**Background**

Many homes have roller blinds that are worked by hand. Their owners want to motorise them without replacing fabric, tube or wall brackets. We need a battery-powered tube motor that fits inside an existing blind, with the parts that carry and turn its tube. Most of these tubes have a key or ribs inside; some are plain.

**Goals**

- Rated 1.1 Nm at 28 rpm and 10 W, enough to balance 5.9 kg on a 38 mm tube.
- Hold the blind anywhere without power. The bottom edge stops within 5 mm of its stored position.
- With a 2.5 m drop, run three months on a charge at one raising and one lowering a day. Recharge within 12 hours from a 5 V USB-C supply.
- Work from a home radio network, and by hand from the floor: the grip hangs at least 350 mm below the tube's axis and needs no more than 15 N.
- The owner fits it with simple hand tools.

**Constraints**

- Motor body of the 25 mm class.
- Fits tube bores of 35 to 42 mm without adapters.
- Fits blinds from 800 mm between brackets. Both ends together take at most 25 mm of that width from the blind tube.
- Existing steel brackets: each has two prongs, 1 mm thick and 5 mm wide, 15 mm apart between centres, which enter from the back.
- No loop that a child could be caught in.
- At most 900 g installed, since old wall plugs carry it.
- Dry indoor rooms.
- 40,000 a year.

The maker is a mid-sized firm in blind hardware and small drives. It has machining, presswork, moulding and electronics assembly, and regular suppliers of castings, extrusions, powder metal, springs, motors, cells and coatings.

The designer's answer:

**What hangs on the axis**

The load comes first. 5.9 kg at 19 mm radius is 5.9 × 9.81 × 0.019 = 1.1 Nm. A 2.5 m drop is 2.5 / (π × 0.038) = 21 turns, or 45 s at 28 rpm. Up and down at 10 W takes 10 × 90 / 3600 = 0.25 Wh a day, so 90 days need 22.5 Wh.

Two 18650 cells would be 65 mm shorter, but hold only 18.7 Wh. Three in series give 10.8 V × 2.6 Ah = 28 Wh. They set the layout: main board, battery, motor and gearbox in one line, in a standing housing inside the turning blind tube.

The housing is 25 × 0.8 mm steel tube, 511 mm long. Aluminium of that size would be lighter, but would bend three times as far. At about 240 g, steel still fits the mass limit. It also screens radio, so the radio module sits in the plastic head outside it, with the USB socket, button and status light.

The head and its bracket foot are 13 mm deep. The blind tube starts 14.8 mm from one bracket and ends about 6.5 mm from the other.

**From 5,100 rpm to 28**

A 21 mm brushed motor leaves room for rubber dampers in the 23.4 mm bore. It gives 10 mNm at 5,100 rpm. Two planetary stages of 5.67 give 32:1; even at 70% efficiency the motor would then need 1.1 / (32 × 0.7) = 49 mNm. So I use three stages: 182:1. At an assumed 60% efficiency, 10 mNm × 182 × 0.6 = 1.1 Nm, at 28 rpm.

All stages have a 9-tooth sun, three 16-tooth planets and 42 ring teeth at module 0.4. One broached steel sleeve therefore serves them all, and its teeth also hold the brake ring and the gearbox base.

At the 1.7 Nm current limit, each last-stage pin takes 1,700 / (3 × 5.2) = 109 N. With the load 4.1 mm out on a 2.38 mm pin, that is about 340 MPa in bending. The carriers are therefore hardened 42CrMo4, and the last planets are steel too. The second stage sees about a fifth of the torque, so acetal planets do there and in the first stage, and run more quietly.

The 8 mm output shaft is C45 in a bronze bush. Its weakest section is the flatted tail, 4.5 mm across: 16 × 1,700 / (π × 4.5³) = 95 MPa.

**Staying still without current**

A self-locking worm is less than 50% efficient, and would waste battery on every run. A magnetic brake needs current to release. I choose a wrap spring in a fixed ring. The motor's fork winds it tighter, so it slips; the load's dog spreads it, so it locks.

It sits after the first stage. There it turns at 900 rpm instead of 5,100, and holds only 1.7 / 32 = 53 mNm. The price is some 80 degrees of play at each reversal, which is 2.5 degrees at the output, or 0.8 mm of fabric.

A six-pole magnet over two Hall latches gives 12 counts a motor turn and 2,184 an output turn. That is far finer than the play.

**Gripping an unknown tube**

Fixed plugs would need a set for every bore. Instead, three ribs ride up 20 degree ramps on each plug: 13 mm of travel lifts them 4.7 mm, from 34 to 43.5 mm across their ridges. Dovetails draw them in again.

The drive plug lies deep in the blind tube, where no key reaches, so a spring expands it with 34 N falling to 14 N. A red retainer holds it collapsed until the blind tube pushes that back. The end plug is reachable, so an M4 bolt expands it, turned by a key through the hollow bearing pin.

In a plain tube the drive plug's ribs alone grip with an estimated 0.1 to 0.9 Nm. So a 3.5 x 6.5 mm self-tapping screw with a flat point comes in the box, to serve as the missing key. With the fabric unrolled, the owner drills a 2.8 mm hole 556 mm from the tube's head end, where the drive cover's rib housings lie at any bore. The screw goes in once the motor is in place; if it lands on a rib housing, the tube is turned a little. The tube is then turned the way the blind pulls until the screw meets a housing's flank, and the blind's weight keeps it there.

The screw is worst off in a 42 mm bore with a 1 mm wall, where its tip stands 15.5 mm from the axis. At 1.7 Nm it takes 1,700 / 15.5 = 110 N there, 5.5 mm inside the wall. On its 2.5 mm core that is 32 × 110 × 5.5 / (π × 2.5³) = 394 MPa, which a hardened screw bears. Tilting about its 7 mm head, it pulls on the wall's thread with 110 × 5.5 / 3.5 = 173 N, or 16 MPa over π × 3.5 × 1 = 11 mm². Its head leaves a small bump under the fabric.

The rib housing is the weaker side. In that bore the tip lies only 1.1 mm below its outer face, and the edge there is rounded by 0.9 mm. Even the full 1.1 × 2.5 = 2.75 mm² would see 110 / 2.75 = 40 MPa, and the rounding leaves less, so the acetal will dent and may give way. The screw then moves about 2 mm on to the rib itself, which stands out to 20.4 mm at that bore and stops it. The blind drops by 2 × 22 / 15.5 = 3 mm, once. Before release, a longer screw for wide bores has to be worked out, so that the housing itself holds. This is to be tested at 1.7 Nm.

At the head, an acetal crown carries the blind. It turns on the head's 25.4 mm plastic journal, since running on the painted housing would wear the paint. Its tallest leaves reach 17.9 mm from the axis; in a 35 mm bore the first bends down by 0.4 mm.

The motor's reaction runs from keys on the gearbox base through the housing tube to a key on the head's neck, and through two lugs of the cover to the bracket.

**A pull from the floor**

A looped chain is ruled out, so a single bead chain hangs down with a tassel. Its cord draws a slider 2.5 mm against a spring, and a cam on the slider closes a small switch from the side. The head's walls take the hand's pull, so the switch never does. The spring's rate is 2.6 N/mm, which gives 5 N at rest and 11.5 N at full pull.

**How the pieces are made**

At 40,000 a year, moulding suits most plastic pieces, with draft on their walls and slides for side openings. Acetal mostly goes where things slide or snap, PA6-GF30 where torque or screws load the piece.

The carriers and the brake dog combine pins, discs, teeth or dogs in one piece, which suits metal injection moulding. The brake ring is sintered, hardened and ground. The housing tube is sawn, notched, drilled and painted.

I buy the motor, battery pack, magnet, switches, connectors, bead chain and fasteners.

**Wires, assembly and service**

No wire crosses a turning joint. Six wires join head and main board, three the battery, and six run under the cells to the motor. The head's harness lies folded in the neck with 50 mm to spare, so it is plugged outside the head.

The gear stages are stacked in the open, shaft down, and the sleeve is lowered over them. Two carrier halves then close round board, battery and the motor's cap. This train slides into the housing as one, and two screws at the gearbox end hold it. The carrier ends 1.8 mm short of the neck, to leave room for heat.

The head is screwed on over the harness and filled, then the crown clicks on, and the drive plug goes on with one cross screw. To refit without the retainer, the drive cover is pulled out and pinned with the 2 mm key.

**Verdict against the brief**

- 1.1 Nm, 28 rpm, 10 W: not shown yet. At 10.8 V the assumed 60% gives 1.09 Nm, with no margin; if the gearbox with its brake measures less, it needs a stronger motor. Plain tubes also need their screw. The gearbox efficiency and the screw's hold, above all in a 42 mm bore, are to be tested. The instructions must demand the screw in every plain tube, since a heavy blind can otherwise slip and run down by itself; the owner must drill its hole.
- 5.9 kg: balanced only if that 1.1 Nm is reached, in plain tubes with their screw, with nothing left for friction. I expect about 4 kg in practice.
- Holding without power: met by calculation, in plain tubes with their screw; to be tested with grease and wear. Wound 70 degrees tighter than free, the coil presses with 5.8 mNm, and over its 48 radians holds 53 mNm from a friction of ln(1 + 53 / 5.8) / 48 = 0.05. The fork's spacing allows 0.12 mm of wear, which raises that to 0.08; greased steel has about 0.1.
- Stop within 5 mm: to be tested; the brake's play accounts for 0.8 mm, and in a wide plain tube a rib housing that gives way to the screw for 3 mm, once.
- Three months a charge: to be tested. 5.6 Wh remain for radio, standby and ageing. Over 2,160 hours that is 2.6 mW, so the boards' standby draw has to be worked out.
- Recharge in 12 hours: to be tested. 2.6 Ah at 0.28 A is 9.3 hours, before the current tapers.
- Radio: range to be tested.
- Hand control: reach met, pull met by calculation. The tassel hangs 387 to 432 mm below the axis, with no loop. The switch closes after about 1.2 mm of pull, at 8 N from the spring. The cord's right-angle bend at the rim makes that 8 × e^(0.3 × π / 2) = 12.8 N at an assumed friction of 0.3, to be measured.
- Owner's fitting: simple hex keys suffice, with a drill and a screwdriver for plain tubes; to be tested with users.
- 25 mm body: met, by the 25 mm housing tube.
- Bores of 35 to 42 mm: met by both plugs, missed by the crown, which needs a sleeve above about 35.8 mm. Before release, its leaves must reach at least 42 / 2 = 21 mm from the axis and still fold into a 35 mm bore; whether they then carry the blind is to be tested. From the crown's 14.2 mm body such a leaf is 6.8 mm long, and has 3.3 mm of height to fold into. Its thickness, its spacing and its distance from the flange have to be worked out, so that it neither breaks nor jams. The model has neither these longer leaves nor the screw for plain tubes.
- 800 mm blinds: met, at 706 mm.
- Lost width of 25 mm: met, at 21.3 mm.
- Brackets: met, with channels 5.4 × 1.3 mm at 15 mm spacing.
- 900 g: about 720 g estimated, to be weighed.
- Dry rooms: met with close caps and grease. There are no seals, so it must stay indoors.
- 40,000 a year: the processes suit it.

End positions are electronic only, and there is no separate emergency stop. A pull on the chain, overcurrent or missing pulses must switch the motor off, which is left to the firmware.

design.py (build123d, millimetres) builds the pieces and their assembly, and ends with product, the parts list, where each made piece names the folder of its shop programs. Its other words: bodies: what moves as one, the first standing still; joins: how the copies of a body hold; joints: a tree, each at 0 in the pose drawn; stops: copies that meet at the end of a range; couples: gears, screws, belts and cables; followers: pushed along until they touch; springs: their two ends; cables: drawn only; order: each copy with the way it comes from, and how far; show: about six seconds of the product at work; stands: false if it is held, hung or bolted down; mounted: what a wall, door or bench holds; planet: wheels on a carrier; pushed: stays until it is moved on; part_of: the larger machine; yearly: how many are made in a year; spec: the ratings, loads, sizes and flows of such a product; drives: what moves each axis; tools: tool points with their payload. Part 1 of 3:

FILE: design.py
"""Battery tube motor for roller blinds, with its crown, expanding drive plug, end plug and pull chain."""

from math import acos, cos, degrees, hypot, pi, radians, sin, tan

from build123d import *


# Round pieces are built about their own Z, with +X to the back of the product and +Y up.
DRAFT = 0.6
FRONT = 180
RIB_ANGLES = (0, 135, 225)

# Housing tube
TUBE_D, TUBE_WALL, TUBE_LEAD_IN = 25, 0.8, 0.4
TUBE_X, TUBE_END = 28, 539
TUBE_LEN, TUBE_BORE = TUBE_END - TUBE_X, TUBE_D - 2 * TUBE_WALL
SPIGOT_D, KEY_PLAY = TUBE_BORE - 0.3, 0.2  # cold-drawn tube to EN 10305-2: its bore has no seam, and holds 0.12
NECK_KEY_W, NECK_KEY_LEN = 4, 9
BASE_KEY_W, BASE_KEY_LEN, BASE_KEY_Y = 1.8, 4, 3
NECK_SCREW_X, NECK_SCREW_ANGLES = 33, (90, 270)
BASE_SCREW_X, BASE_SCREW_ANGLES, BASE_PILOT_DEPTH = 533, (45, 315), 6
SCREW_D, SCREW_HEAD_D, SCREW_PILOT, SCREW_CLEAR = 2, 3.4, 1.7, 2.5
TUBE_SCREW_LEN, SLEEVE_SCREW_LEN, COVER_SCREW_LEN, SCREW_SUNK = 5, 6, 8, 0.15
SCREW_SINK_D = SCREW_HEAD_D + 2 * SCREW_SUNK

# Head; heights run from the open end of its rim
FOOT_H = 2.5
HEAD_X = FOOT_H
HEAD_R, HEAD_BORE_R, HEAD_LEN, HEAD_FLOOR, HEAD_EDGE = 22.6, 20.9, 10.5, 9, 0.4
NECK_END, NECK_BORE_R, NECK_RIB_R = 39.5, 9.45, 7.3
JOURNAL_R, JOURNAL_END, NECK_GROOVE_R, SHOULDER_T = 12.7, 20, 11.8, 1.4
COVER_R, COVER_T, COVER_SEAM, COVER_SCREW_R = 20.2, 1.3, 0.5, 16.5
PILOT_R, PILOT_H, LUG_Y, LUG_W, LUG_H, COVER_BOSS_D = HEAD_BORE_R - 0.22, 1.6, 8, 5, 4.5, 4.2
FOOT_R, FOOT_W = 21.7, 24.4
CHANNEL_Y, CHANNEL_W, CHANNEL_H = 7.5, 5.4, 1.3  # takes the prongs of the wall bracket, 1 mm steel
CHANNEL_SPAN, FOOT_RECESS, FOOT_WINDOWS = (-8, 23), (-8, 12), ((-8, -2), (3, 12))
HEAD_BOARD_Z, HEAD_BOARD_T, HEAD_BOARD_R, HEAD_BOARD_SHIFT = 1.7, 0.8, 20, 2
HEAD_BOARD_TOP = HEAD_BOARD_Z + HEAD_BOARD_T
USB_ANGLE, USB_MOUTH_R, USB_SLOT, USB_SLOT_R = 152, 22.2, (9.2, 3.6), 20.5  # the mouth lies near enough to the rim's face for a plug to seat
USB_W, USB_H, USB_LEN = 8.94, 3.26, 6.8  # USB Type-C receptacle
USB_Z, USB_TONGUE_R, USB_TONGUE_W = HEAD_BOARD_TOP + USB_H / 2, 21.45, 11.4
CORD_Z, CORD_D, CORD_MOUTH_D, CORD_SLIT, CORD_SEAT_R = 5, 1, 4, 1.3, 19.8
BUTTON_ANGLE, BUTTON_Z, BUTTON_D, BUTTON_HOLE_D, BUTTON_R = 212, 4.7, 5.6, 5.9, 20.3
PANEL_SPAN, PANEL_R, PANEL_Z = (-15, -3.5), 22.1, (1, 9.4)
LIGHT_W, LIGHT_H, LED_AT, LIGHT_PIPE_W = 2.6, 1.5, (-17.6, -4.4), 1.8
SLIDER_FRONT, SLIDER_LEN, SLIDER_W, PULL_TRAVEL = -9.8, 5.2, 4.8, 2.5
CAM_START, CAM_RUN, CAM_RISE, CAM_H, PLUNGER_GAP = 2.2, 1.9, 1.1, 2.8, 0.2
DETECTOR_W, DETECTOR_LEN, DETECTOR_H, PLUNGER_W, PLUNGER_LEN, PLUNGER_TRAVEL = 3.4, 3, 1.4, 1.2, 1.5, 1.4
DETECTOR_AT = (SLIDER_FRONT + CAM_START - 0.3, -SLIDER_W / 2 - PLUNGER_GAP - PLUNGER_LEN - DETECTOR_LEN / 2)
SWITCH_W, SWITCH_LEN, SWITCH_H, STEM_LEN, SWITCH_TRAVEL = 3, 2.5, 1.2, 0.7, 0.25
BUTTON_POST_R, BUTTON_GAP, BUTTON_COLLAR = 17.8, 0.2, (8.2, 1)
BUTTON_OVERTRAVEL = 0.4
BUTTON_SWITCH_R, BUTTON_TRAVEL = BUTTON_POST_R - BUTTON_GAP - STEM_LEN - SWITCH_LEN / 2, BUTTON_GAP + SWITCH_TRAVEL
HEAD_SOCKET_X = -1.2
# Springs: wire, outside diameter, active coils, free length, fitted length
PULL_SPRING = (0.5, 3.6, 8, 11.9, SLIDER_FRONT + CORD_SEAT_R)

# Chain
CHAIN_X, CHAIN_Y = HEAD_X + CORD_Z, -23.2
CONNECTOR_DROP, CONNECTOR_D, CONNECTOR_LEN, KNOT_Z, TOP_BEAD_Z = 13.5, 8, 15, 3.2, 12
BEAD_D, BEAD_PITCH, BEADS, KNOT_D, THROAT_Y, THROAT_LIP = 3.6, 5, 75, 2.8, -1.1, 0.2
CONNECTOR_RELIEF_W, CONNECTOR_HINGE_Y = 0.7, 2.7
TASSEL_D, TASSEL_LEN, TASSEL_BORE, TASSEL_STEP, BEAD_STOP_T, BEAD_STOP_H = 16.2, 45.5, 12.2, 5.35, 1.3, 3.2
TASSEL_DROP = CONNECTOR_DROP + TOP_BEAD_Z + (BEADS - 1.5) * BEAD_PITCH - BEAD_STOP_T / 2 - TASSEL_STEP
TASSEL_MOUTH, TASSEL_PLUG_LEN, TASSEL_PLUG_SINK, TASSEL_BARB = 13, 3, 0.8, 0.3
AXIS_Z = TASSEL_DROP + TASSEL_LEN

# Crown
CROWN_X, CROWN_LEN, CROWN_R = 13.3, 25, 14.2
CROWN_BORE_R, CROWN_FREE_R = JOURNAL_R + 0.12, TUBE_D / 2 + 0.35  # on the head's journal, and clear of the housing tube
FLANGE_D, CROWN_FLANGE_T = 49, 1.5
PAD_W, COMB_Z, COMB_PITCH, COMB_T, LEAF_T = 10.5, 3.3, 2.9, 1.4, 0.8
COMB = ((17.9, LEAF_T), (17.3, LEAF_T), (16.6, COMB_T), (15.9, COMB_T), (15.3, COMB_T))  # radius and thickness of each leaf
PAD_Z = COMB_Z + len(COMB) * COMB_PITCH
TONGUE_ANGLES, TONGUE_W, TONGUE_SLIT, TONGUE_ROOT, TONGUE_LIP_R = (90, 270), 5, 1.1, 22, 12.05
CROWN_LIP_Z = TUBE_X - SHOULDER_T - CROWN_X - 0.2

# Gears: three stages of 1 + 42 / 9, together 182 : 1
MODULE, PRESSURE_ANGLE, BACKLASH = 0.4, 20, 0.04
SUN_TEETH, PLANET_TEETH, RING_TEETH, PLANETS = 9, 16, 42, 3
SUN = dict(teeth=SUN_TEETH, shift=0.45, tip=2.33, root=1.38, thin=BACKLASH, phase=0)
PLANET = dict(teeth=PLANET_TEETH, shift=0.12, tip=3.72, root=2.75, thin=BACKLASH, phase=0.5)
RING = dict(teeth=RING_TEETH, shift=0.12, tip=9.02, root=8.12, thin=-BACKLASH, phase=0.5)
SPLINE = dict(RING, tip=8.85, root=8.04, thin=BACKLASH)
ORBIT_R = MODULE * (RING_TEETH - PLANET_TEETH) / 2  # the contact ratio between sun and planet is 1.32
TOOTH_LEAD = (0.7, 0.4)  # the teeth's ends are coned by so much in radius and length
STAGE_RATIO = 1 + RING_TEETH / SUN_TEETH
PLANET_BORE, PLANET_PIN_D, LIGHT_FACE, HEAVY_FACE, END_PLAY = 2.5, 2.38, 5, 8, 0.1
DISC_D, DISC_T = 15, (2, 2.5, 4)  # the carriers float clear of the ring's teeth

# Gearbox and brake, from the motor on, filled with PAO grease
BASE_LEN, BASE_SPIGOT, BASE_FLANGE_T, BASE_HUB_R = 14, 5.2, 1.5, 8
SLEEVE_D, SLEEVE_LEN, SLEEVE_RECESS_D, SLEEVE_RECESS, SLEEVE_MOUTH_R = 22, 49.5, 19, 5.3, 9.2
SLEEVE_X = TUBE_END - BASE_LEN - SLEEVE_LEN
SLEEVE_SCREW_Z, SLEEVE_SCREW_ANGLES, SLEEVE_SCREW_CLEAR = 2.7, (90, 270), 2.2
SLEEVE_SCREWS = [(angle, z) for z in (SLEEVE_SCREW_Z, SLEEVE_LEN - SLEEVE_SCREW_Z) for angle in SLEEVE_SCREW_ANGLES]
WASHER_T, WASHER_BORE = 0.3, 5.6
BRAKE_LEN, BRAKE_BORE, BRAKE_WIRE, BRAKE_PITCH, BRAKE_TURNS = 11.5, 12, 0.6, 0.66, 7
BRAKE_GAP, TANG_BEND, TANG_LEN, DOG_R, DOG_LEN, DOG_DISC_T, DOG_PILOT_D = 120, 1.2, 1.5, 4.9, 9.8, 1.6, 2.5
COIL_R, BRAKE_SWEEP = (BRAKE_BORE - BRAKE_WIRE) / 2, 360 * (BRAKE_TURNS + 1) - BRAKE_GAP
BRAKE_FREE, DOG_PLAY = -70, 0.7  # free, the coil is unwound by so many degrees; each tang has that play to the dog
FORK_STEP, DOG_STEP = 2, 2.5  # the coil lies between them, so that fork and dog reach 1.4 past the tangs with all end float taken up
BRAKE_RING_INSET, BRAKE_RING_LEN, BRAKE_GROOVE_W, SET_SCREW_LEN = 0.3, 10.5, 3.15, 3
STAGE1_X = SLEEVE_X + SLEEVE_RECESS + END_PLAY
DISC1_X = STAGE1_X + LIGHT_FACE + END_PLAY
BRAKE_X = DISC1_X + DISC_T[0] + 2 * END_PLAY
SET_SCREW_X = BRAKE_X + BRAKE_RING_INSET + BRAKE_RING_LEN / 2
STAGE2_X = BRAKE_X + BRAKE_LEN + END_PLAY
DISC2_X = STAGE2_X + LIGHT_FACE + END_PLAY
STAGE3_X = DISC2_X + DISC_T[1] + END_PLAY
DISC3_X = STAGE3_X + HEAVY_FACE + END_PLAY
SHAFT_D, SHAFT_FLATS, SHAFT_END, SHAFT_TAIL_D, SHAFT_TAIL_FLATS = 8, 7, 573, 6, 4.6
SHAFT_LEN, SHAFT_PLAY, TAIL_PLAY, STAKE_D, STAKE_SUNK = SHAFT_END - DISC3_X, 0.04, 0.1, 6.8, 0.15
BUSH_D, BUSH_LEN = 12, 15
CLIP_X, CLIP_GROOVE_D, CLIP_T = TUBE_END + BASE_FLANGE_T + END_PLAY, 7, 0.9  # E-clip DIN 6799 7

# Motor and encoder
MOTOR_D, MOTOR_LEN, BELL_D, BELL_LEN, MOTOR_BOSS_D, MOTOR_BOSS_LEN = 21, 50, 19, 5, 6, 1.5
MOTOR_SHAFT_D, MOTOR_SHAFT_FLAT, MOTOR_SHAFT_LEN, MOTOR_TAIL_LEN = 2, 0.5, 6.2, 6.5
MOTOR_SCREW_R, TERMINAL_R, TERMINAL_D = 6, 7, 1
ADAPTER_FLANGE_T, ADAPTER_PLATE_T = 2.3, 2.4
MOTOR_X = SLEEVE_X - ADAPTER_FLANGE_T
PINION_Z, PINION_HUB_D = 1.7, 5
DAMPER_LEN, DAMPER_R, DAMPER_LIP, DAMPER_RIBS, DAMPER_RIB_R = 7, 11.4, 0.8, 8, TUBE_BORE / 2 + 0.15
BELL_KEY_W = 2
ENCODER_X, ENCODER_D, ENCODER_T, ENCODER_HOLE_D = MOTOR_X - MOTOR_LEN - MOTOR_BOSS_LEN, 17.8, 1, 3
LEAD_R, LEAD_HOLE_D, LEAD_ANGLES = 7.2, 0.8, (45, 63, 81, 99, 117, 135)
MAGNET_D, MAGNET_T, MAGNET_GAP = 9, 2, 2
CAP_LEN, CAP_FLOOR, CAP_GROOVE_R, CAP_GROOVE_W, CAP_PILOT_LEN = 21, 1.5, 8.8, 2.8, 9
CAP_PRESS, CAP_LEAD_IN, CAP_KEY_LEN = 0.1, 0.3, 3.8
CAP_X = MOTOR_X - MOTOR_LEN + BELL_LEN - DAMPER_LIP - CAP_LEN

# Battery, main board and the carrier of both
CELL_D, CELL_LEN, CELLS, PACK_D, PROTECTION_LEN = 18.4, 65, 3, 18.9, 7
PACK_LEN = PROTECTION_LEN + CELLS * CELL_LEN
PACK_X = CAP_X - 9 - PACK_LEN
FOAM_D, FOAM_HOLE_D, FOAM_T, FOAM_FITTED = 18, 8, 3, 2.2
CARRIER_GAP = 1.8  # to the head's neck: the carrier is held at the motor, and grows in the steel tube when warm
CARRIER_X, CARRIER_R, CARRIER_BORE_R = HEAD_X + NECK_END + CARRIER_GAP, 11.5, 10.1
CARRIER_LEN, BULKHEAD_T, LEADWAY_W, LEADWAY_R = CAP_X + CAP_PILOT_LEN - 0.2 - CARRIER_X, 1.4, 9.4, 10.6
BULKHEAD_XS = (PACK_X - FOAM_FITTED - BULKHEAD_T, PACK_X + PACK_LEN + FOAM_FITTED)
PEG_D, PEG_Y, PEG_XS, BAY_PEG_XS = 1.8, 7.4, (66, 108, 142), (BULKHEAD_XS[0] - 1.6, BULKHEAD_XS[1] + BULKHEAD_T + 1.6)
MAIN_X, MAIN_LEN, MAIN_W, MAIN_T = 52, 114, 19.6, 1.2
BATTERY_SOCKET_X = 128
# JST headers: width, depth, height, pitch, ways
SH6, PH3, PH6 = (8, 4.25, 2.9, 1, 6), (7.9, 7.6, 4.8, 2, 3), (13.9, 7.6, 4.8, 2, 6)
PLUG_PROUD, PH_PIN_INSET, PH_HOLE_D = 2, 1.35, 0.75
HARNESS_SOCKET_X, MOTOR_SOCKET_X = MAIN_X + 0.9 + SH6[1], MAIN_X + MAIN_LEN - 0.5 - PH6[1]

# Both plugs; heights run from the flange's face toward the nose
RAMP_ANGLE, WING_R, WING_KNEE, WING_T = 20, 16.5, 5.5, 1.8
PLUG_TRAVEL = 13
RIB_LIFT = PLUG_TRAVEL * tan(radians(RAMP_ANGLE))
DOVETAIL_W, DOVETAIL_LAND, DOVETAIL_H, DOVETAIL_END, BARREL_FLAT = 2.8, 0.3, 0.95, 17.2, 1.4
RIB_W, RIB_R, RIDGE_W, RIDGE_R, RIB_HEAD_W, RIB_HEAD_T, RIB_PLAY = 4.8, 16.4, 1.4, 17, 6, 2.2, 0.1
POD_W, POD_R, POD_WALL, POD_EDGE, POD_ROOT = 8.8, 16.8, 2.2, 0.9, 0.6
BARREL_LEN, FIN_W, FIN_R, FIN_LEN = 31.5, 1.4, 11.1, 4.5

# Drive plug
DRIVE_X, DRIVE_FLANGE_T, DRIVE_FLANGE_R, HUB_LEN = 553, 1.8, 11.3, 10.6
DRIVE_BARREL_R, DRIVE_RIB_LEN, DRIVE_COVER_R, DRIVE_COVER_LEN = 7.9, 21.3, 11.65, 65
HUB_SCREW_X, HUB_BOSS_R = 547.2, 9.5
COCK_D = 2.4  # takes the hub screw's 2 mm key
SHAFT_FLAT_Z, SOCKET_END = DRIVE_X - HUB_LEN - DISC3_X, SHAFT_END - DRIVE_X + 0.5
NOSE_R, NOSE_BORE_R, NOSE_END, NOSE_SLIT, BARB_Z, BARB_R, BARB_W = 6, 3.9, 64.5, 3, 60, 6.7, 8
DRIVE_SEAT_Z, LOCK_Z, LOCK_D = 34.5, 58.5, 18
DRIVE_SPRING = (1.2, 16.2, 4, 33, LOCK_Z - PLUG_TRAVEL - DRIVE_SEAT_Z)
RETAINER_X, RETAINER_LEN, RETAINER_SLIT_ANGLE, RETAINER_SLIT_W, RETAINER_WEB = 541.5, 35.5, 82, 2.8, 10  # web
RETAINER_OUT, RETAINER_IN = (18.8, 14.9), (16.75, 12.8)  # radii over the ribs, and between them
EAR_ANGLES, EAR_R, EAR_T, RETAINER_FIN_R, SCREW_SLOT_W = (132, 222, 347), 26.5, 1.8, 22, 6.2

# End plug
END_X, END_FLANGE_T = 699.5, 2
END_BARREL_R, END_RIB_LEN, END_COVER_R, END_NOSE_R, END_COVER_LEN = 9.2, 23.5, 12.3, 9.2, 45.5
END_BUSH_D, END_BUSH_FLATS, END_BUSH_LEN, BUSH_RIM, IDLE_PIN_D, IDLE_BORE = 13, 12, 9, (15, 1), 8.4, 4.2
FINGER_W, FINGER_T, CATCH_Z, CATCH, CATCH_RAMP = 3.6, 1.2, 15.3, 0.5, 2  # from the bush's outer face
BOLT_Z, BOLT_WALL, BOLT_LEN, END_SEAT_Z, NUT_Z, NUT_RIBS = 22, 2.5, 40, 38.5, 40.3, 8
END_SPRING = (0.8, 10, 9, 37, PLUG_TRAVEL + END_SEAT_Z - BOLT_Z - BOLT_WALL)
IDLE_X, IDLE_SIZE, IDLE_TAB = 706, (27, FOOT_W), (16.5, 8.4)
IDLE_COLLAR_Z = IDLE_X - END_X - END_FLANGE_T - 0.2
IDLE_LEN = IDLE_X - END_X + BOLT_Z - 4.6  # its tip stays clear of the bolt's head, and keeps it in


def lean(height):
    """How far a drafted wall leans in over that height."""
    return height * tan(radians(DRAFT))


def polar(r, angle):
    return r * cos(radians(angle)), r * sin(radians(angle))


def turned(angles):
    return [Rot(0, 0, angle) for angle in angles]


def radial(angle, r, z):
    """A plane that looks outward at that angle, r from the axis; its x runs round the axis and its y along it."""
    return Plane((*polar(r, angle), z), x_dir=(*polar(1, angle + 90), 0), z_dir=(*polar(1, angle), 0))


def half_section(*points, plane=Plane.XZ):
    with BuildSketch(plane) as sketch:
        with BuildLine():
            Polyline(*points, close=True)
        make_face()
    return sketch.sketch


def disc(d, z=0, at=(0, 0), plane=None):
    with BuildSketch(plane or Plane.XY.offset(z)) as sketch:
        with Locations(at):
            Circle(d / 2)
    return sketch.sketch


def bar(x0, x1, width, z=0, y=0, angle=0):
    """A rectangle from x0 to x1 at height z, turned about the axis."""
    with BuildSketch(Plane((0, 0, z), x_dir=(*polar(1, angle), 0), z_dir=(0, 0, 1))) as sketch:
        with Locations(((x0 + x1) / 2, y)):
            Rectangle(x1 - x0, width)
    return sketch.sketch


def flatted(d, across, z=0):
    """A circle with two flats, which face front and back."""
    with BuildSketch(Plane.XY.offset(z)) as sketch:
        Circle(d / 2)
        Rectangle(across, d + 1, mode=Mode.INTERSECT)
    return sketch.sketch


def gear(teeth, shift, tip, root, thin, phase, z=0):
    """An involute wheel; tip and root are radii, thin is taken off each tooth, phase is in pitches."""
    pitch_r, alpha = MODULE * teeth / 2, radians(PRESSURE_ANGLE)
    base_r = pitch_r * cos(alpha)

    def half_tooth(r):
        roll = acos(min(base_r / r, 1))
        return degrees((MODULE * (pi / 2 + 2 * shift * tan(alpha)) - thin) / (2 * pitch_r) + tan(alpha) - alpha - tan(roll) + roll)

    low = max(root, base_r)
    radii, step = (low, 0.6 * low + 0.4 * tip, tip), 360 / teeth
    foot = step / 2 - (step / 2 - half_tooth(low)) * low / root  # under the base circle, the gaps keep their width
    with BuildSketch(Plane.XY.offset(z)) as sketch:
        with BuildLine():
            for k in range(teeth):
                middle = (k + phase) * step
                for side in (-1, 1):
                    ThreePointArc(*(polar(r, middle + side * half_tooth(r)) for r in radii))
                    if root < low:
                        Line(polar(root, middle + side * foot), polar(low, middle + side * half_tooth(low)))
                ThreePointArc(*(polar(tip, middle + side * half_tooth(tip)) for side in (-1, 0, 1)))
                ThreePointArc(*(polar(root, middle + a) for a in (foot, step / 2, step - foot)))
        make_face()
    return sketch.sketch


# ---------------------------------------------------------------- housing and head


def make_housing_tube():
    with BuildPart() as tube:
        extrude(disc(TUBE_D), TUBE_LEN)
        extrude(disc(TUBE_BORE), TUBE_LEN, mode=Mode.SUBTRACT)
        chamfer(tube.edges().filter_by(GeomType.CIRCLE).group_by(SortBy.RADIUS)[0], TUBE_LEAD_IN)
        # Notches for the keys of the head and the gearbox base
        with BuildSketch(radial(FRONT, 0, 0)):
            SlotOverall(2 * NECK_KEY_LEN, NECK_KEY_W, rotation=90)
            with Locations((BASE_KEY_Y, TUBE_LEN), (-BASE_KEY_Y, TUBE_LEN)):
                SlotOverall(2 * BASE_KEY_LEN, BASE_KEY_W, rotation=90)
        extrude(amount=TUBE_D, mode=Mode.SUBTRACT)
        for x, angles in ((NECK_SCREW_X, NECK_SCREW_ANGLES), (BASE_SCREW_X, BASE_SCREW_ANGLES)):
            with Locations(*(radial(angle, TUBE_D / 2, x - TUBE_X) for angle in angles)):
                CounterSinkHole(SCREW_CLEAR / 2, SCREW_SINK_D / 2, 3, 90)
    return tube.part


def make_usb_window():
    """Flares to both sides, so that the front slide draws out of it"""
    with BuildPart() as window:
        with BuildSketch(radial(USB_ANGLE, USB_SLOT_R, USB_Z)) as throat:
            RectangleRounded(*USB_SLOT, 1.3)
        for angle in (FRONT, 2 * USB_ANGLE - FRONT, USB_ANGLE + 180):
            extrude(throat.sketch, 3, dir=(*polar(1, angle), 0))
    return window.part


def usb_tongue(play=0):
    """The head board reaches into the rim under the socket's front legs."""
    with BuildSketch() as sketch:
        add(bar(0, HEAD_R, USB_TONGUE_W + 2 * play, angle=USB_ANGLE))
        Circle(USB_TONGUE_R + play, mode=Mode.INTERSECT)
    return sketch.sketch


def cord_window():
    """The slit that the cord is laid into, and the light guide's window."""
    with BuildSketch(radial(FRONT, CORD_SEAT_R - 0.5, 0)) as sketch:
        with Locations((0, CORD_Z)):
            Circle(0.9)
            Rectangle(CORD_SLIT, CORD_Z, align=(Align.CENTER, Align.MAX))
        with Locations((0, HEAD_FLOOR - LIGHT_H / 2)):
            Rectangle(LIGHT_W, LIGHT_H)
    return sketch.sketch


def button_panel():
    """The shallow panel round the button, in plan."""
    with BuildSketch(Plane.XY.offset(PANEL_Z[0])) as sketch:
        with Locations((0, PANEL_SPAN[1])):
            Rectangle(2 * HEAD_R, PANEL_SPAN[1] - PANEL_SPAN[0], align=Align.MAX)
        Circle(PANEL_R, mode=Mode.SUBTRACT)
    return sketch.sketch


def cover_lugs(z, play=0):
    """Two lugs at the back of the cover stand in notches of the rim, and pass the motor's reaction to the bracket"""
    with BuildSketch(Plane.XY.offset(z)) as sketch:
        with Locations((HEAD_R, LUG_Y), (HEAD_R, -LUG_Y)):
            Rectangle(HEAD_R, LUG_W + 2 * play)
        Circle(HEAD_R - 0.2 + 3 * play, mode=Mode.INTERSECT)
        Circle(HEAD_BOARD_R + 0.1, mode=Mode.SUBTRACT)
    return sketch.sketch


def make_head_moulding():
    spigot_r, shoulder = SPIGOT_D / 2, TUBE_X - HEAD_X
    track = SLIDER_FRONT - PULL_TRAVEL, SLIDER_FRONT + SLIDER_LEN
    nib = LED_AT[0] + LIGHT_PIPE_W / 2 + 0.05
    with BuildPart() as head:
        # The neck has the crown's journal, a groove for its lips, a shoulder for the housing tube, and the spigot
        revolve(half_section(
            (HEAD_BORE_R, 0), (HEAD_R - HEAD_EDGE, 0), (HEAD_R, HEAD_EDGE), (HEAD_R - lean(HEAD_LEN), HEAD_LEN - HEAD_EDGE),
            (HEAD_R - 0.6, HEAD_LEN), (JOURNAL_R, HEAD_LEN), (JOURNAL_R - lean(JOURNAL_END - HEAD_LEN), JOURNAL_END), (NECK_GROOVE_R, JOURNAL_END + 0.8),
            (NECK_GROOVE_R, shoulder - SHOULDER_T), (TUBE_D / 2, shoulder - SHOULDER_T), (TUBE_D / 2, shoulder), (spigot_r, shoulder),
            (spigot_r, NECK_END - 0.5), (spigot_r - 0.4, NECK_END), (NECK_BORE_R + lean(NECK_END - HEAD_LEN), NECK_END),
            (NECK_BORE_R, HEAD_LEN), (0, HEAD_LEN), (0, HEAD_FLOOR), (HEAD_BORE_R - lean(HEAD_FLOOR), HEAD_FLOOR)), Axis.Z)
        # Key, and ribs for the screws
        with BuildSketch(radial(FRONT, spigot_r - 1, shoulder)):
            SlotOverall(2 * (NECK_KEY_LEN - KEY_PLAY), NECK_KEY_W - KEY_PLAY, rotation=90)
            Rectangle(NECK_KEY_W, NECK_KEY_LEN, align=(Align.CENTER, Align.MAX), mode=Mode.SUBTRACT)
        extrude(amount=1.75)
        for angle in NECK_SCREW_ANGLES:
            extrude(bar(NECK_RIB_R, spigot_r - 0.7, 4.4, HEAD_LEN, angle=angle), NECK_END - 3 - HEAD_LEN, taper=DRAFT)
            with Locations(radial(angle, spigot_r, NECK_SCREW_X - HEAD_X)):
                CounterSinkHole(SCREW_PILOT / 2, 1.1, 6, 90)
        # Way for the harness
        with BuildSketch(Plane.XY.offset(HEAD_FLOOR)):
            with Locations((1, 0)):
                RectangleRounded(8.4, 11.6, 2)
        extrude(amount=HEAD_LEN - HEAD_FLOOR, mode=Mode.SUBTRACT)
        # Bosses for the cover, each tied to the rim, and the notches for its lugs
        for angle in (90, 270):
            extrude(disc(COVER_BOSS_D + 1.6, HEAD_FLOOR, polar(COVER_SCREW_R, angle)), HEAD_BOARD_TOP - HEAD_FLOOR, taper=DRAFT)
            extrude(bar(COVER_SCREW_R, HEAD_BORE_R + 0.5, 1.3, HEAD_FLOOR, angle=angle), HEAD_BOARD_TOP + 0.3 - HEAD_FLOOR, taper=DRAFT)
            extrude(disc(SCREW_PILOT, HEAD_BOARD_TOP, polar(COVER_SCREW_R, angle)), 6.2, taper=DRAFT, mode=Mode.SUBTRACT)
        extrude(cover_lugs(0, KEY_PLAY / 2), LUG_H + 0.1, taper=DRAFT, mode=Mode.SUBTRACT)
        # Nib that the light guide clicks over
        extrude(half_section((nib, HEAD_FLOOR), (nib, HEAD_FLOOR - 0.3), (nib + 0.4, HEAD_FLOOR - 0.3), (nib + 1.2, HEAD_FLOOR),
                             plane=Plane.XZ.offset(-LED_AT[1] / 2)), 0.7, both=True)
        # Track of the pull slider, whose front wall takes the hand's pull and whose back wall the spring's, and the spring's seat
        extrude(bar(track[0] - 1.6, track[1] + 1.3, SLIDER_W + 2.7, HEAD_FLOOR), -2)
        extrude(bar(*track, SLIDER_W + 0.3, HEAD_FLOOR), -2, mode=Mode.SUBTRACT)
        extrude(bar(track[1], track[1] + 1.3, SLIDER_W, HEAD_FLOOR - 2), CORD_Z + 1.5 - HEAD_FLOOR, taper=2 * DRAFT)
        extrude(bar(CORD_SEAT_R, HEAD_BORE_R + 0.5, 5.2, HEAD_FLOOR, angle=FRONT), HEAD_BOARD_TOP + 0.2 - HEAD_FLOOR, taper=DRAFT)
        # Openings in the rim
        add(make_usb_window(), mode=Mode.SUBTRACT)
        extrude(usb_tongue(0.18), HEAD_BOARD_TOP + 0.1, taper=1, mode=Mode.SUBTRACT)
        extrude(cord_window(), 5, mode=Mode.SUBTRACT)
        extrude(disc(CORD_MOUTH_D, plane=radial(FRONT, HEAD_BORE_R, CORD_Z)), 3, mode=Mode.SUBTRACT)
        extrude(button_panel(), PANEL_Z[1] - PANEL_Z[0], mode=Mode.SUBTRACT)
    return head.part


def make_head_body():
    with BuildPart() as head:
        add(make_head_moulding())
        with Locations(radial(BUTTON_ANGLE, HEAD_R, BUTTON_Z)):
            Hole(BUTTON_HOLE_D / 2, 3)
    return head.part


def foot_channels(spans, z):
    """Stretches of the two channels of a bracket foot."""
    with BuildSketch(Plane.XY.offset(z)) as sketch:
        for x0, x1 in spans:
            with Locations(((x0 + x1) / 2, CHANNEL_Y), ((x0 + x1) / 2, -CHANNEL_Y)):
                Rectangle(x1 - x0, CHANNEL_W)
    return sketch.sketch


def make_foot_rooms():
    """The channels that the bracket's prongs slide into from the back, with the windows over them."""
    with BuildPart() as rooms:
        extrude(foot_channels([CHANNEL_SPAN], FOOT_H - CHANNEL_H), CHANNEL_H)
        extrude(foot_channels(FOOT_WINDOWS, 0), FOOT_H)
        extrude(foot_channels([FOOT_RECESS], 0), 0.3)
    return rooms.part


def cover_seam():
    """The groove between cover and rim, over and under the foot."""
    with BuildSketch(Plane.XY.offset(FOOT_H)) as sketch:
        Circle(HEAD_R)
        Circle(COVER_R, mode=Mode.SUBTRACT)
        Rectangle(2 * HEAD_R + 1, FOOT_W, mode=Mode.SUBTRACT)
    return sketch.sketch


def make_head_cover():
    """Its pilot in the rim carries the blind's weight. Its bosses pass the board, which they only locate, and seat on those of the head."""
    inside, pilot = FOOT_H + COVER_T, FOOT_H + PILOT_H
    with BuildPart() as cover:
        revolve(half_section((0, 0), (FOOT_R - 1.8, 0), (FOOT_R, 1.5), (FOOT_R, FOOT_H), (0, FOOT_H)), Axis.Z)
        extrude(bar(-HEAD_R, HEAD_R, FOOT_W), FOOT_H, mode=Mode.INTERSECT)
        revolve(half_section((0, FOOT_H), (PILOT_R, FOOT_H), (PILOT_R, pilot - 0.3), (PILOT_R - 0.3, pilot), (PILOT_R - 1.3, pilot),
                             (PILOT_R - 1.6, inside), (0, inside)), Axis.Z)
        extrude(cover_seam(), COVER_SEAM, mode=Mode.SUBTRACT)
        extrude(cover_lugs(FOOT_H), LUG_H, taper=DRAFT)
        add(make_foot_rooms(), mode=Mode.SUBTRACT)
        extrude(bar(FOOT_R - 2.4, HEAD_R, 6, angle=FRONT), 1.4, mode=Mode.SUBTRACT)
        extrude(bar(-17, 17, 6, inside), -1.8, mode=Mode.SUBTRACT)  # coring
        for y in (COVER_SCREW_R, -COVER_SCREW_R):
            extrude(disc(COVER_BOSS_D + 2.6, inside, (0, y)), HEAD_BOARD_Z - COVER_T - 0.04)
            extrude(disc(COVER_BOSS_D, inside, (0, y)), HEAD_BOARD_TOP - COVER_T)
            with Locations(Plane((0, y, FOOT_H), z_dir=(0, 0, -1))):
                CounterSinkHole(1.1, SCREW_HEAD_D / 2, 3, 90)
    return cover.part


def make_button():
    """Z points out of the rim, from the collar's face. Its post bottoms the switch before the rebate in its collar meets the board's edge."""
    low, width, thickness = HEAD_BOARD_Z - BUTTON_Z + 0.1, *BUTTON_COLLAR
    post, rebate = HEAD_BOARD_TOP + 0.8 - BUTTON_Z, HEAD_BOARD_T + 0.1
    with BuildPart() as button:
        revolve(half_section((0, 0), (BUTTON_D / 2, 0), (BUTTON_D / 2, 1.8), (BUTTON_D / 2 - 0.4, 2.2), (0, 2.2)), Axis.Z)
        extrude(bar(-width / 2, width / 2, 6, y=low + 3), -thickness)
        extrude(bar(-width / 2, width / 2, rebate, -thickness, low + rebate / 2), BUTTON_OVERTRAVEL, mode=Mode.SUBTRACT)
        extrude(bar(-1, 1, 1.2, y=post), BUTTON_POST_R - BUTTON_R)
    return button.part


def led_mirror():
    """The wedge that leaves a 45 degree facet over the LED."""
    y = LED_AT[1] - LIGHT_H / 2
    return half_section((y, -LIGHT_H), (y + LIGHT_H, 0), (y - 1, 0), (y - 1, -LIGHT_H), plane=Plane.YZ.offset(LED_AT[0]))


def make_light_guide():
    """Stands on the head's floor. Two polished 45 degree facets turn the LED's light from the post into the arm, and from there to the window."""
    x, y = LED_AT
    half, end = LIGHT_PIPE_W / 2, y - LIGHT_H / 2
    with BuildPart() as guide:
        extrude(half_section((x - half, end), (x + half, end), (x + half, -half), (x - half, half), plane=Plane.XY), LIGHT_H, dir=(0, 0, -1))
        extrude(bar(-HEAD_R + 0.2, x - half, LIGHT_W + 0.04), -LIGHT_H)
        extrude(bar(-CORD_SEAT_R, 0.8 - CORD_SEAT_R, 1.2, y=LIGHT_W / 2 + 0.4), -LIGHT_H)  # stops against the spring's seat
        extrude(bar(x - half, x + half, LIGHT_H, -LIGHT_H, y), HEAD_BOARD_TOP + 1.1 + LIGHT_H - HEAD_FLOOR, taper=DRAFT)
        extrude(led_mirror(), LIGHT_PIPE_W, both=True, mode=Mode.SUBTRACT)
    return guide.part


def slider_cam(z):
    flank = -SLIDER_W / 2
    return half_section((CAM_START - 0.35, flank + 0.2), (CAM_START + CAM_RUN, flank - CAM_RISE), (SLIDER_LEN - 0.1, flank - CAM_RISE),
                        (SLIDER_LEN - 0.1, flank + 0.2), plane=Plane.XY.offset(z))


def make_pull_slider():
    """Stands on the head's floor, and stops on the head at both ends. The cord's knot lies in its pocket; a pull draws its cam past the detector switch."""
    height, cord = HEAD_FLOOR - HEAD_BOARD_TOP - 0.3, HEAD_FLOOR - CORD_Z
    with BuildPart() as slider:
        extrude(bar(0, SLIDER_LEN, SLIDER_W), -height, taper=DRAFT)
        extrude(slider_cam(-height), CAM_H, dir=(0, 0, 1))
        extrude(bar(1.3, SLIDER_LEN - 1.2, 2.6, -height), height - 1.6, taper=DRAFT, mode=Mode.SUBTRACT)
        extrude(bar(-1, 2, CORD_D + 0.1, -height), height - cord + CORD_D / 2, mode=Mode.SUBTRACT)
    return slider.part


def make_spring(spring):
    wire, outer, _, _, fitted = spring
    with BuildPart() as coil:
        extrude(disc(outer), fitted)
        extrude(disc(outer - 2 * wire), fitted, mode=Mode.SUBTRACT)
    return coil.part


def make_pull_spring():
    return make_spring(PULL_SPRING)


def make_crown():
    lip, tip = CROWN_LIP_Z, CROWN_LEN - 0.4
    with BuildPart() as crown:
        revolve(half_section(
            (CROWN_BORE_R + 0.4, 0), (FLANGE_D / 2, 0), (FLANGE_D / 2, CROWN_FLANGE_T - 0.3), (FLANGE_D / 2 - 0.3, CROWN_FLANGE_T),
            (CROWN_R, CROWN_FLANGE_T), (CROWN_R - lean(CROWN_LEN), CROWN_LEN - 0.3), (CROWN_R - 0.45, CROWN_LEN),
            (CROWN_FREE_R + lean(CROWN_LEN - lip), CROWN_LEN), (CROWN_FREE_R, lip), (CROWN_BORE_R - lean(lip), lip), (CROWN_BORE_R, 0.4)), Axis.Z)
        # Combs, whose two tall leaves are thin and bevelled, and fold over in a 38 mm blind tube (wider ones take a jacket); a lead-in pad before each
        with BuildPart(mode=Mode.PRIVATE) as pad:
            for k, (r, thickness) in enumerate(COMB):
                face = COMB_Z + k * COMB_PITCH + COMB_T
                revolve(half_section((0, face - thickness), (r, face - thickness), (r, face - 0.5), (r - 0.6, face), (0, face)), Axis.Z)
            revolve(half_section((0, PAD_Z), (15, PAD_Z), (14.6, CROWN_LEN - 2), (13.6, tip), (0, tip)), Axis.Z)
            extrude(bar(0, FLANGE_D, PAD_W + 2 * lean(CROWN_LEN)), CROWN_LEN, taper=DRAFT, mode=Mode.INTERSECT)
            extrude(disc(2 * CROWN_BORE_R + 1), CROWN_LEN, mode=Mode.SUBTRACT)
        with Locations(*turned(RIB_ANGLES)):
            add(pad.part)
        # Tongues, whose lips click in behind the shoulder on the head's neck
        with BuildPart(mode=Mode.PRIVATE) as barb:
            revolve(half_section((13.2, lip - 2.3), (CROWN_BORE_R, lip - 2.3), (TONGUE_LIP_R, lip - 0.4), (TONGUE_LIP_R, lip), (13.2, lip)), Axis.Z)
            extrude(bar(0, FLANGE_D, TONGUE_W), CROWN_LEN, mode=Mode.INTERSECT)
        with Locations(*turned(TONGUE_ANGLES)):
            add(barb.part)
        for angle in TONGUE_ANGLES:
            extrude(tongue_slit(angle), 4, mode=Mode.SUBTRACT)
    return crown.part


def tongue_slit(angle):
    """Runs round three sides of a tongue, and leaves the bearing whole."""
    length, hanging_down = TONGUE_ROOT - CROWN_LIP_Z + 2.6, (Align.CENTER, Align.MAX)
    with BuildSketch(radial(angle, TONGUE_LIP_R - 0.5, TONGUE_ROOT)) as sketch:
        Rectangle(TONGUE_W + 2 * TONGUE_SLIT, length + TONGUE_SLIT, align=hanging_down)
        Rectangle(TONGUE_W, length, align=hanging_down, mode=Mode.SUBTRACT)
    return sketch.sketch


# ---------------------------------------------------------------- chain


def make_connector_pockets():
    """Open to the back, where the cord holds knot and bead in; they are snapped in through the throats at the front."""
    with BuildPart() as pockets:
        for z, d in ((KNOT_Z, KNOT_D), (TOP_BEAD_Z, BEAD_D)):
            extrude(disc(d + 0.1, at=(0, -z), plane=Plane.XZ.offset(-THROAT_Y)), -CONNECTOR_D, taper=-DRAFT)
    return pockets.part


def make_chain_connector():
    """Hangs from its top face, on the cord's knot, and holds the chain's first bead."""
    r, throat = CONNECTOR_D / 2, Plane.XZ.offset(-THROAT_Y)
    with BuildPart() as connector:
        revolve(half_section((0, 0), (r - 1.2, 0), (r - 0.4, -0.8), (r - 0.4, -4.6), (r, -5), (r, -6), (r - 0.4, -6.4),
                             (r - 0.4, 0.8 - CONNECTOR_LEN), (r - 1.2, -CONNECTOR_LEN), (0, -CONNECTOR_LEN)), Axis.Z)
        add(make_connector_pockets(), mode=Mode.SUBTRACT)
        for z, d in ((KNOT_Z, KNOT_D), (TOP_BEAD_Z, BEAD_D)):
            extrude(disc(d - 2 * THROAT_LIP, at=(0, -z), plane=throat), r, taper=-10, mode=Mode.SUBTRACT)
        # The slit for the cord runs from end to end, and lets the jaws spread
        with BuildSketch(Plane.XZ.offset(-CORD_D / 2 - 0.1)):
            Rectangle(CORD_D + 0.2, 3 * CONNECTOR_LEN)
        extrude(amount=CONNECTOR_D, taper=-DRAFT, mode=Mode.SUBTRACT)
        # A relief, too narrow for the cord, goes on behind it and leaves a thin back as the jaws' hinge
        with BuildSketch(Plane.XZ.offset(-CONNECTOR_HINGE_Y)):
            Rectangle(CONNECTOR_RELIEF_W, 3 * CONNECTOR_LEN)
        extrude(amount=CONNECTOR_D, taper=-DRAFT, mode=Mode.SUBTRACT)
        with BuildSketch(Plane.XZ.offset(-BEAD_D / 2)):
            with Locations((0, -(KNOT_Z + TOP_BEAD_Z) / 2 + 0.2)):
                RectangleRounded(3.6, 3, 0.6)
        extrude(amount=CONNECTOR_D, taper=-DRAFT, mode=Mode.SUBTRACT)
    return connector.part


def make_bead_chain():
    """The first bead's centre is the origin."""
    r, cord = BEAD_D / 2, CORD_D / 2
    neck = (r * r - cord * cord) ** 0.5
    with BuildPart() as chain:
        with BuildSketch(Plane.XZ):
            with BuildLine():
                for k in range(BEADS):
                    z = -k * BEAD_PITCH
                    top, bottom = (cord, z + neck) if k else (0, r), (cord, z - neck) if k < BEADS - 1 else (0, z - r)
                    ThreePointArc(top, (r, z), bottom)
                    Line(bottom, (cord, z - BEAD_PITCH + neck) if k < BEADS - 1 else (0, r))
            make_face()
        revolve(axis=Axis.Z)
    return chain.part


def tassel_room():
    seat, mouth = -TASSEL_STEP, TASSEL_MOUTH / 2
    plug = TASSEL_PLUG_LEN + TASSEL_PLUG_SINK - TASSEL_LEN
    return half_section((0, -1.6), (4.5, -1.6), (4.6, seat), (TASSEL_BORE / 2 - 0.2, seat), (TASSEL_BORE / 2 - 0.2 + lean(2), seat - 2),
                        (TASSEL_BORE / 2 + 0.2, plug), (mouth, plug), (mouth + TASSEL_BARB, plug - 0.7), (mouth + TASSEL_BARB, plug - 1.3),
                        (mouth, plug - 1.4), (mouth + lean(2), 0.3 - TASSEL_LEN), (mouth + 0.3, -TASSEL_LEN), (0, -TASSEL_LEN))


def make_tassel():
    with BuildPart() as tassel:
        extrude(disc(TASSEL_D), -TASSEL_LEN)
        fillet(tassel.edges().filter_by(GeomType.CIRCLE), 0.5)
        revolve(tassel_room(), Axis.Z, mode=Mode.SUBTRACT)
        extrude(disc(BEAD_D + 0.4), -2, mode=Mode.SUBTRACT)
    return tassel.part


def make_bead_stop():
    """Slips sideways between the last two beads, and passes the pull from the tassel's step to the last one"""
    with BuildPart() as stop:
        extrude(disc(TASSEL_BORE - 0.34), -BEAD_STOP_H, taper=DRAFT)
        extrude(bar(-BEAD_D / 2 - 0.2, TASSEL_BORE, BEAD_D + 0.4, -BEAD_STOP_T), BEAD_STOP_T - BEAD_STOP_H, mode=Mode.SUBTRACT)
        with BuildSketch():
            with Locations((TASSEL_BORE / 2, 0)):
                SlotCenterToCenter(TASSEL_BORE, CORD_D - 0.04)
        extrude(amount=-BEAD_STOP_T, mode=Mode.SUBTRACT)
    return stop.part


def make_tassel_plug():
    """Its bead snaps into a groove in the tassel"""
    r, top = TASSEL_MOUTH / 2, TASSEL_PLUG_LEN
    with BuildPart() as plug:
        revolve(half_section((0, 0), (r, 0), (r, top - 1.35), (r + TASSEL_BARB, top - 1.25), (r + TASSEL_BARB, top - 0.9), (r - 0.2, top),
                             (r - 1.1, top), (r - 1.2, 1.2), (0, 1.2)), Axis.Z)
    return plug.part


# ---------------------------------------------------------------- boards and battery


def head_board_outline():
    """Cut back opposite the socket, so that the board drops in and is then pushed toward the socket's window."""
    with BuildSketch() as sketch:
        Circle(HEAD_BOARD_R)
        with Locations(polar(HEAD_BOARD_SHIFT, USB_ANGLE)):
            Circle(HEAD_BOARD_R + 0.6, mode=Mode.INTERSECT)
        add(usb_tongue())
        add(bar(BUTTON_R - BUTTON_COLLAR[1] - BUTTON_TRAVEL, HEAD_R, 16, angle=BUTTON_ANGLE), mode=Mode.SUBTRACT)  # clears the button's collar
        with Locations((0, COVER_SCREW_R + 3), (0, -COVER_SCREW_R - 3)):  # the cover's bosses stand in these
            SlotCenterToCenter(6, COVER_BOSS_D + 0.2, rotation=90, mode=Mode.SUBTRACT)
    return sketch.sketch


def make_head_board():
    with BuildPart() as board:
        extrude(head_board_outline(), HEAD_BOARD_T)
    return board.part


def make_main_board():
    with BuildPart() as board:
        extrude(bar(0, MAIN_LEN, MAIN_W), MAIN_T)
        with Locations(*((x - MAIN_X, y) for x in PEG_XS for y in (PEG_Y, -PEG_Y))):
            Hole(PEG_D / 2 + 0.1)
        for x, (_, _, _, pitch, ways) in ((BATTERY_SOCKET_X, PH3), (MOTOR_SOCKET_X, PH6)):
            with Locations((x - MAIN_X + PH_PIN_INSET, 0)), GridLocations(0, pitch, 1, ways):
                Hole(PH_HOLE_D / 2)
    return board.part


def make_encoder_board():
    with BuildPart() as board:
        extrude(disc(ENCODER_D), ENCODER_T)
        Hole(ENCODER_HOLE_D / 2)
        with PolarLocations(TERMINAL_R, 2):
            Hole(TERMINAL_D / 2 + 0.1)
        with Locations(*(polar(LEAD_R, angle) for angle in LEAD_ANGLES)):
            Hole(LEAD_HOLE_D / 2)
    return board.part


def carrier_rib(x, r, length):
    """A rib round the carrier's bore, down to that radius."""
    z, root = x - CARRIER_X, CARRIER_BORE_R + 0.1
    return half_section((root, z - 0.04), (r, z), (r, z + length), (root, z + length + 0.04))


def make_carrier_half():
    """Two of them close round main board, battery and the motor's cap, and make one rigid train of them; the pegs of each go into the other."""
    with BuildPart() as half:
        revolve(half_section((CARRIER_BORE_R, 0), (CARRIER_R - 0.5, 0), (CARRIER_R, 1.5), (CARRIER_R, CARRIER_LEN), (CARRIER_BORE_R, CARRIER_LEN)), Axis.Z)
        # Cradles for the cells, the lip for the cap's groove, a bulkhead at each end of the pack, and the pegs' bosses
        for k in range(CELLS):
            revolve(carrier_rib(PACK_X + PROTECTION_LEN + (k + 0.5) * CELL_LEN, PACK_D / 2 + 0.1, 1.2), Axis.Z)
        revolve(carrier_rib(CAP_X + CAP_FLOOR + 0.1, CAP_GROOVE_R + 0.1, CAP_GROOVE_W - 0.2), Axis.Z)
        with BuildPart(mode=Mode.PRIVATE) as inserts:
            with BuildSketch(Plane.ZX.offset(MAIN_T / 2)):
                with Locations(*((x - CARRIER_X, side * (PEG_Y + 2)) for x in PEG_XS + BAY_PEG_XS for side in (1, -1))):
                    SlotOverall(7.8, 3.8, rotation=90)
                with Locations(*((x + BULKHEAD_T / 2 - CARRIER_X, 0) for x in BULKHEAD_XS)):
                    Rectangle(BULKHEAD_T, 2 * CARRIER_R)
            extrude(amount=CARRIER_R, taper=-DRAFT)
            extrude(disc(2 * CARRIER_BORE_R + 1.4), CARRIER_LEN, mode=Mode.INTERSECT)
        add(inserts.part)
        with BuildSketch(Plane.ZX):
            with Locations((CARRIER_LEN / 2, 0)):
                Rectangle(CARRIER_LEN, 3 * CARRIER_R)
        extrude(amount=CARRIER_R + 1, taper=DRAFT, mode=Mode.INTERSECT)
        # The motor's leads run under the pack in this channel
        with BuildSketch(Plane.XY.offset(BULKHEAD_XS[0] - 10 - CARRIER_X)):
            Trapezoid(LEADWAY_W + 2 * lean(LEADWAY_R), LEADWAY_R, 90 - DRAFT, align=(Align.CENTER, Align.MIN))
            Circle(LEADWAY_R - 0.01, mode=Mode.INTERSECT)
        extrude(amount=CARRIER_LEN, mode=Mode.SUBTRACT)
        for x in PEG_XS + BAY_PEG_XS:
            with BuildPart(mode=Mode.PRIVATE) as peg:
                extrude(disc(PEG_D + 0.04, at=(x - CARRIER_X, PEG_Y), plane=Plane.ZX.offset(MAIN_T / 2)), -MAIN_T - 2.6)
                chamfer(peg.edges().sort_by(Axis.Y)[0], 0.3)
            add(peg.part)
            extrude(disc(PEG_D, at=(x - CARRIER_X, -PEG_Y), plane=Plane.ZX.offset(MAIN_T / 2)), 3, mode=Mode.SUBTRACT)
    return half.part


def make_battery_pad():
    """Squeezed by a quarter between the pack and a bulkhead."""
    with BuildPart() as pad:
        extrude(disc(FOAM_D), FOAM_T)
        Hole(FOAM_HOLE_D / 2)
    return pad.part


def make_cell():
    with BuildPart() as cell:
        extrude(disc(CELL_D), CELL_LEN - 1.2)
        chamfer(cell.edges().filter_by(GeomType.CIRCLE), 0.4)
        extrude(disc(6.6), CELL_LEN)
    return cell.part


def make_pack_sleeve():
    with BuildPart() as sleeve:
        extrude(disc(PACK_D), PACK_LEN)
        extrude(disc(CELL_D), PACK_LEN, mode=Mode.SUBTRACT)
    return sleeve.part

def make_protection_board():
    """Two round boards with their parts between them."""
    with BuildPart() as board:
        for z in (0, PROTECTION_LEN - 1):
            extrude(disc(CELL_D, z), 1)
        extrude(bar(-6, 6, 9), PROTECTION_LEN)
    return board.part


def plug_section(size, grip=0):
    width, _, height, _, _ = size
    with BuildSketch() as sketch:
        with Locations((0, height / 2)):
            Rectangle(width - 1 + grip, height - 1)
        with Locations((0, height - 0.5)):
            Rectangle(width / 3, 1)  # key
    return sketch.sketch


def make_header(size):
    """The mouth looks along Z."""
    width, depth, height, _, _ = size
    with BuildPart() as header:
        extrude(bar(-width / 2, width / 2, height, y=height / 2), depth)
        extrude(Pos(0, 0, depth) * plug_section(size), -0.65 * depth, mode=Mode.SUBTRACT)
    return header.part


def make_plug(size):
    """Shares its origin with the header."""
    width, depth, height, _, _ = size
    with BuildPart() as plug:
        extrude(Pos(0, 0, depth) * plug_section(size, 0.05), -0.65 * depth)
        extrude(bar(0.1 - width / 2, width / 2 - 0.1, height - 0.4, depth, height / 2), PLUG_PROUD)
    return plug.part


def make_usb_socket():
    """The mouth, 8.34 x 2.56 to USB Type-C, lies at z = 0."""
    with BuildPart() as socket:
        with BuildSketch():
            RectangleRounded(USB_W, USB_H, 1.3)
        extrude(amount=-USB_LEN)
        with BuildSketch():
            RectangleRounded(8.34, 2.56, 1.2)
        extrude(amount=-6.2, mode=Mode.SUBTRACT)
        extrude(bar(-3.35, 3.35, 0.7, -1.5), -5)
    return socket.part


def make_switch_case():
    """Stands on the board and is pressed from +X."""
    with BuildPart() as case:
        extrude(bar(-SWITCH_LEN / 2, SWITCH_LEN / 2, SWITCH_W), SWITCH_H)
        extrude(bar(-SWITCH_TRAVEL, SWITCH_LEN / 2, 1.76, 0.17), 0.86, mode=Mode.SUBTRACT)
    return case.part


def make_switch_stem():
    with BuildPart() as stem:
        extrude(bar(0, SWITCH_LEN / 2 + STEM_LEN, 1.7, 0.2), 0.8)
    return stem.part


def make_detector_case():
    """Stands on the board; its plunger points to +X."""
    with BuildPart() as case:
        extrude(bar(-DETECTOR_LEN / 2, DETECTOR_LEN / 2, DETECTOR_W), DETECTOR_H)
        extrude(bar(0.35 - PLUNGER_TRAVEL, DETECTOR_LEN / 2, PLUNGER_W + 0.06, 0.37), 0.86, mode=Mode.SUBTRACT)
    return case.part


def make_detector_plunger():
    nose = DETECTOR_LEN / 2 + PLUNGER_LEN - PLUNGER_W / 2
    with BuildPart() as plunger:
        extrude(bar(0.4, nose, PLUNGER_W, 0.4), 0.8)
        extrude(disc(PLUNGER_W, 0.4, (nose, 0)), 0.8)
    return plunger.part


# ---------------------------------------------------------------- motor, gearbox and brake


def make_motor_case():
    """The front face is z = 0."""
    back, r = -MOTOR_LEN, MOTOR_D / 2
    with BuildPart() as case:
        revolve(half_section(
            (1.02, MOTOR_BOSS_LEN), (MOTOR_BOSS_D / 2, MOTOR_BOSS_LEN), (MOTOR_BOSS_D / 2, 0), (r - 0.5, 0), (r, -0.5), (r, back + BELL_LEN),
            (BELL_D / 2, back + BELL_LEN), (BELL_D / 2, back + 0.4), (BELL_D / 2 - 0.4, back), (MOTOR_BOSS_D / 2, back),
            (MOTOR_BOSS_D / 2, back - MOTOR_BOSS_LEN), (1.02, back - MOTOR_BOSS_LEN), (1.02, back + 7.9), (7.6, back + 7.9),
            (7.6, -5.9), (1.02, -5.9)), Axis.Z)
        for side in (1, -1):
            extrude(disc(2, 0, (side * MOTOR_SCREW_R, 0)), -4, mode=Mode.SUBTRACT)
            extrude(disc(TERMINAL_D, back, (side * TERMINAL_R, 0)), -MOTOR_BOSS_LEN - ENCODER_T - 1)
        extrude(bar(BELL_D / 2 - 0.6, r, BELL_KEY_W + KEY_PLAY, back, angle=90), BELL_LEN - 1, mode=Mode.SUBTRACT)
    return case.part


def make_motor_rotor():
    with BuildPart() as rotor:
        extrude(disc(MOTOR_SHAFT_D, MOTOR_SHAFT_LEN), -MOTOR_SHAFT_LEN - MOTOR_LEN - MOTOR_TAIL_LEN)
        extrude(disc(14.6, -6), 14 - MOTOR_LEN)
        extrude(bar(MOTOR_SHAFT_D / 2 - MOTOR_SHAFT_FLAT, 2, 3, PINION_Z), MOTOR_SHAFT_LEN, mode=Mode.SUBTRACT)
    return rotor.part


def make_encoder_magnet():
    with BuildPart() as magnet:
        extrude(disc(MAGNET_D), MAGNET_T)
        Hole(MOTOR_SHAFT_D / 2 - 0.01)
    return magnet.part


def make_encoder_cap():
    """Pressed onto the motor's end bell and keyed in its notch. The carrier's lips close in its groove, either side of a key."""
    r, pilot, bore, groove = MOTOR_D / 2 + 0.4, CARRIER_BORE_R - 0.1, BELL_D / 2 - CAP_PRESS / 2, CAP_FLOOR + CAP_GROOVE_W
    seat = CAP_LEN + DAMPER_LIP - BELL_LEN
    taper = lean(CAP_LEN - seat) / 2
    with BuildPart() as cap:
        revolve(half_section(
            (0, 0), (pilot - 0.4, 0), (pilot, 0.4), (pilot, CAP_FLOOR), (CAP_GROOVE_R, CAP_FLOOR), (CAP_GROOVE_R, groove), (pilot, groove),
            (pilot, CAP_PILOT_LEN), (r, CAP_PILOT_LEN), (r, CAP_LEN), (BELL_D / 2 + 0.1, CAP_LEN), (bore + taper, CAP_LEN - CAP_LEAD_IN),
            (bore - taper, seat + 0.4 - CAP_PRESS / 2 - taper), (BELL_D / 2 - 0.4, seat), (BELL_D / 2 - 0.5, CAP_PILOT_LEN + 1),
            (CAP_GROOVE_R - 1.3, groove), (CAP_GROOVE_R - 1.4, CAP_FLOOR), (0, CAP_FLOOR)), Axis.Z)
        with BuildSketch(Plane.XY.offset(CAP_FLOOR)):
            add(bar(CAP_GROOVE_R - 1.1, pilot, LEADWAY_W - KEY_PLAY, angle=90))
            Circle(pilot, mode=Mode.INTERSECT)
        extrude(amount=CAP_GROOVE_W)
        extrude(bar(BELL_D / 2 - 0.4, BELL_D / 2, BELL_KEY_W, seat, angle=90), CAP_KEY_LEN)
        extrude(cap_window(), 12, taper=DRAFT, mode=Mode.SUBTRACT)
    return cap.part


def cap_window():
    return bar(6, MOTOR_D, 12.4, angle=270)


def make_damper():
    """Steadies one end of the motor in the housing, on ribs that are squeezed by a tenth. Its lip is trapped at the end of the motor's can."""
    bore, lip = MOTOR_D / 2 - 0.04, BELL_D / 2 + 0.1
    with BuildPart() as damper:
        revolve(half_section((lip, -DAMPER_LIP), (DAMPER_R - 0.4, -DAMPER_LIP), (DAMPER_R, 0), (DAMPER_R, DAMPER_LEN - 0.8), (DAMPER_R - 0.4, DAMPER_LEN),
                             (bore, DAMPER_LEN), (bore, 0), (lip, 0)), Axis.Z)
        with BuildPart(mode=Mode.PRIVATE) as rib:
            extrude(half_section((DAMPER_R - 0.1, 0), (DAMPER_RIB_R, 2), (DAMPER_RIB_R, DAMPER_LEN - 2.8), (DAMPER_R - 0.1, DAMPER_LEN - 0.8)), 0.7, both=True)
        with PolarLocations(0, DAMPER_RIBS):
            add(rib.part)
    return damper.part


def sleeve_pilot(angle, z):
    """The inner end of the pilot for one of the ring sleeve's screws."""
    return disc(SCREW_PILOT, plane=radial(angle, 4.3, z))
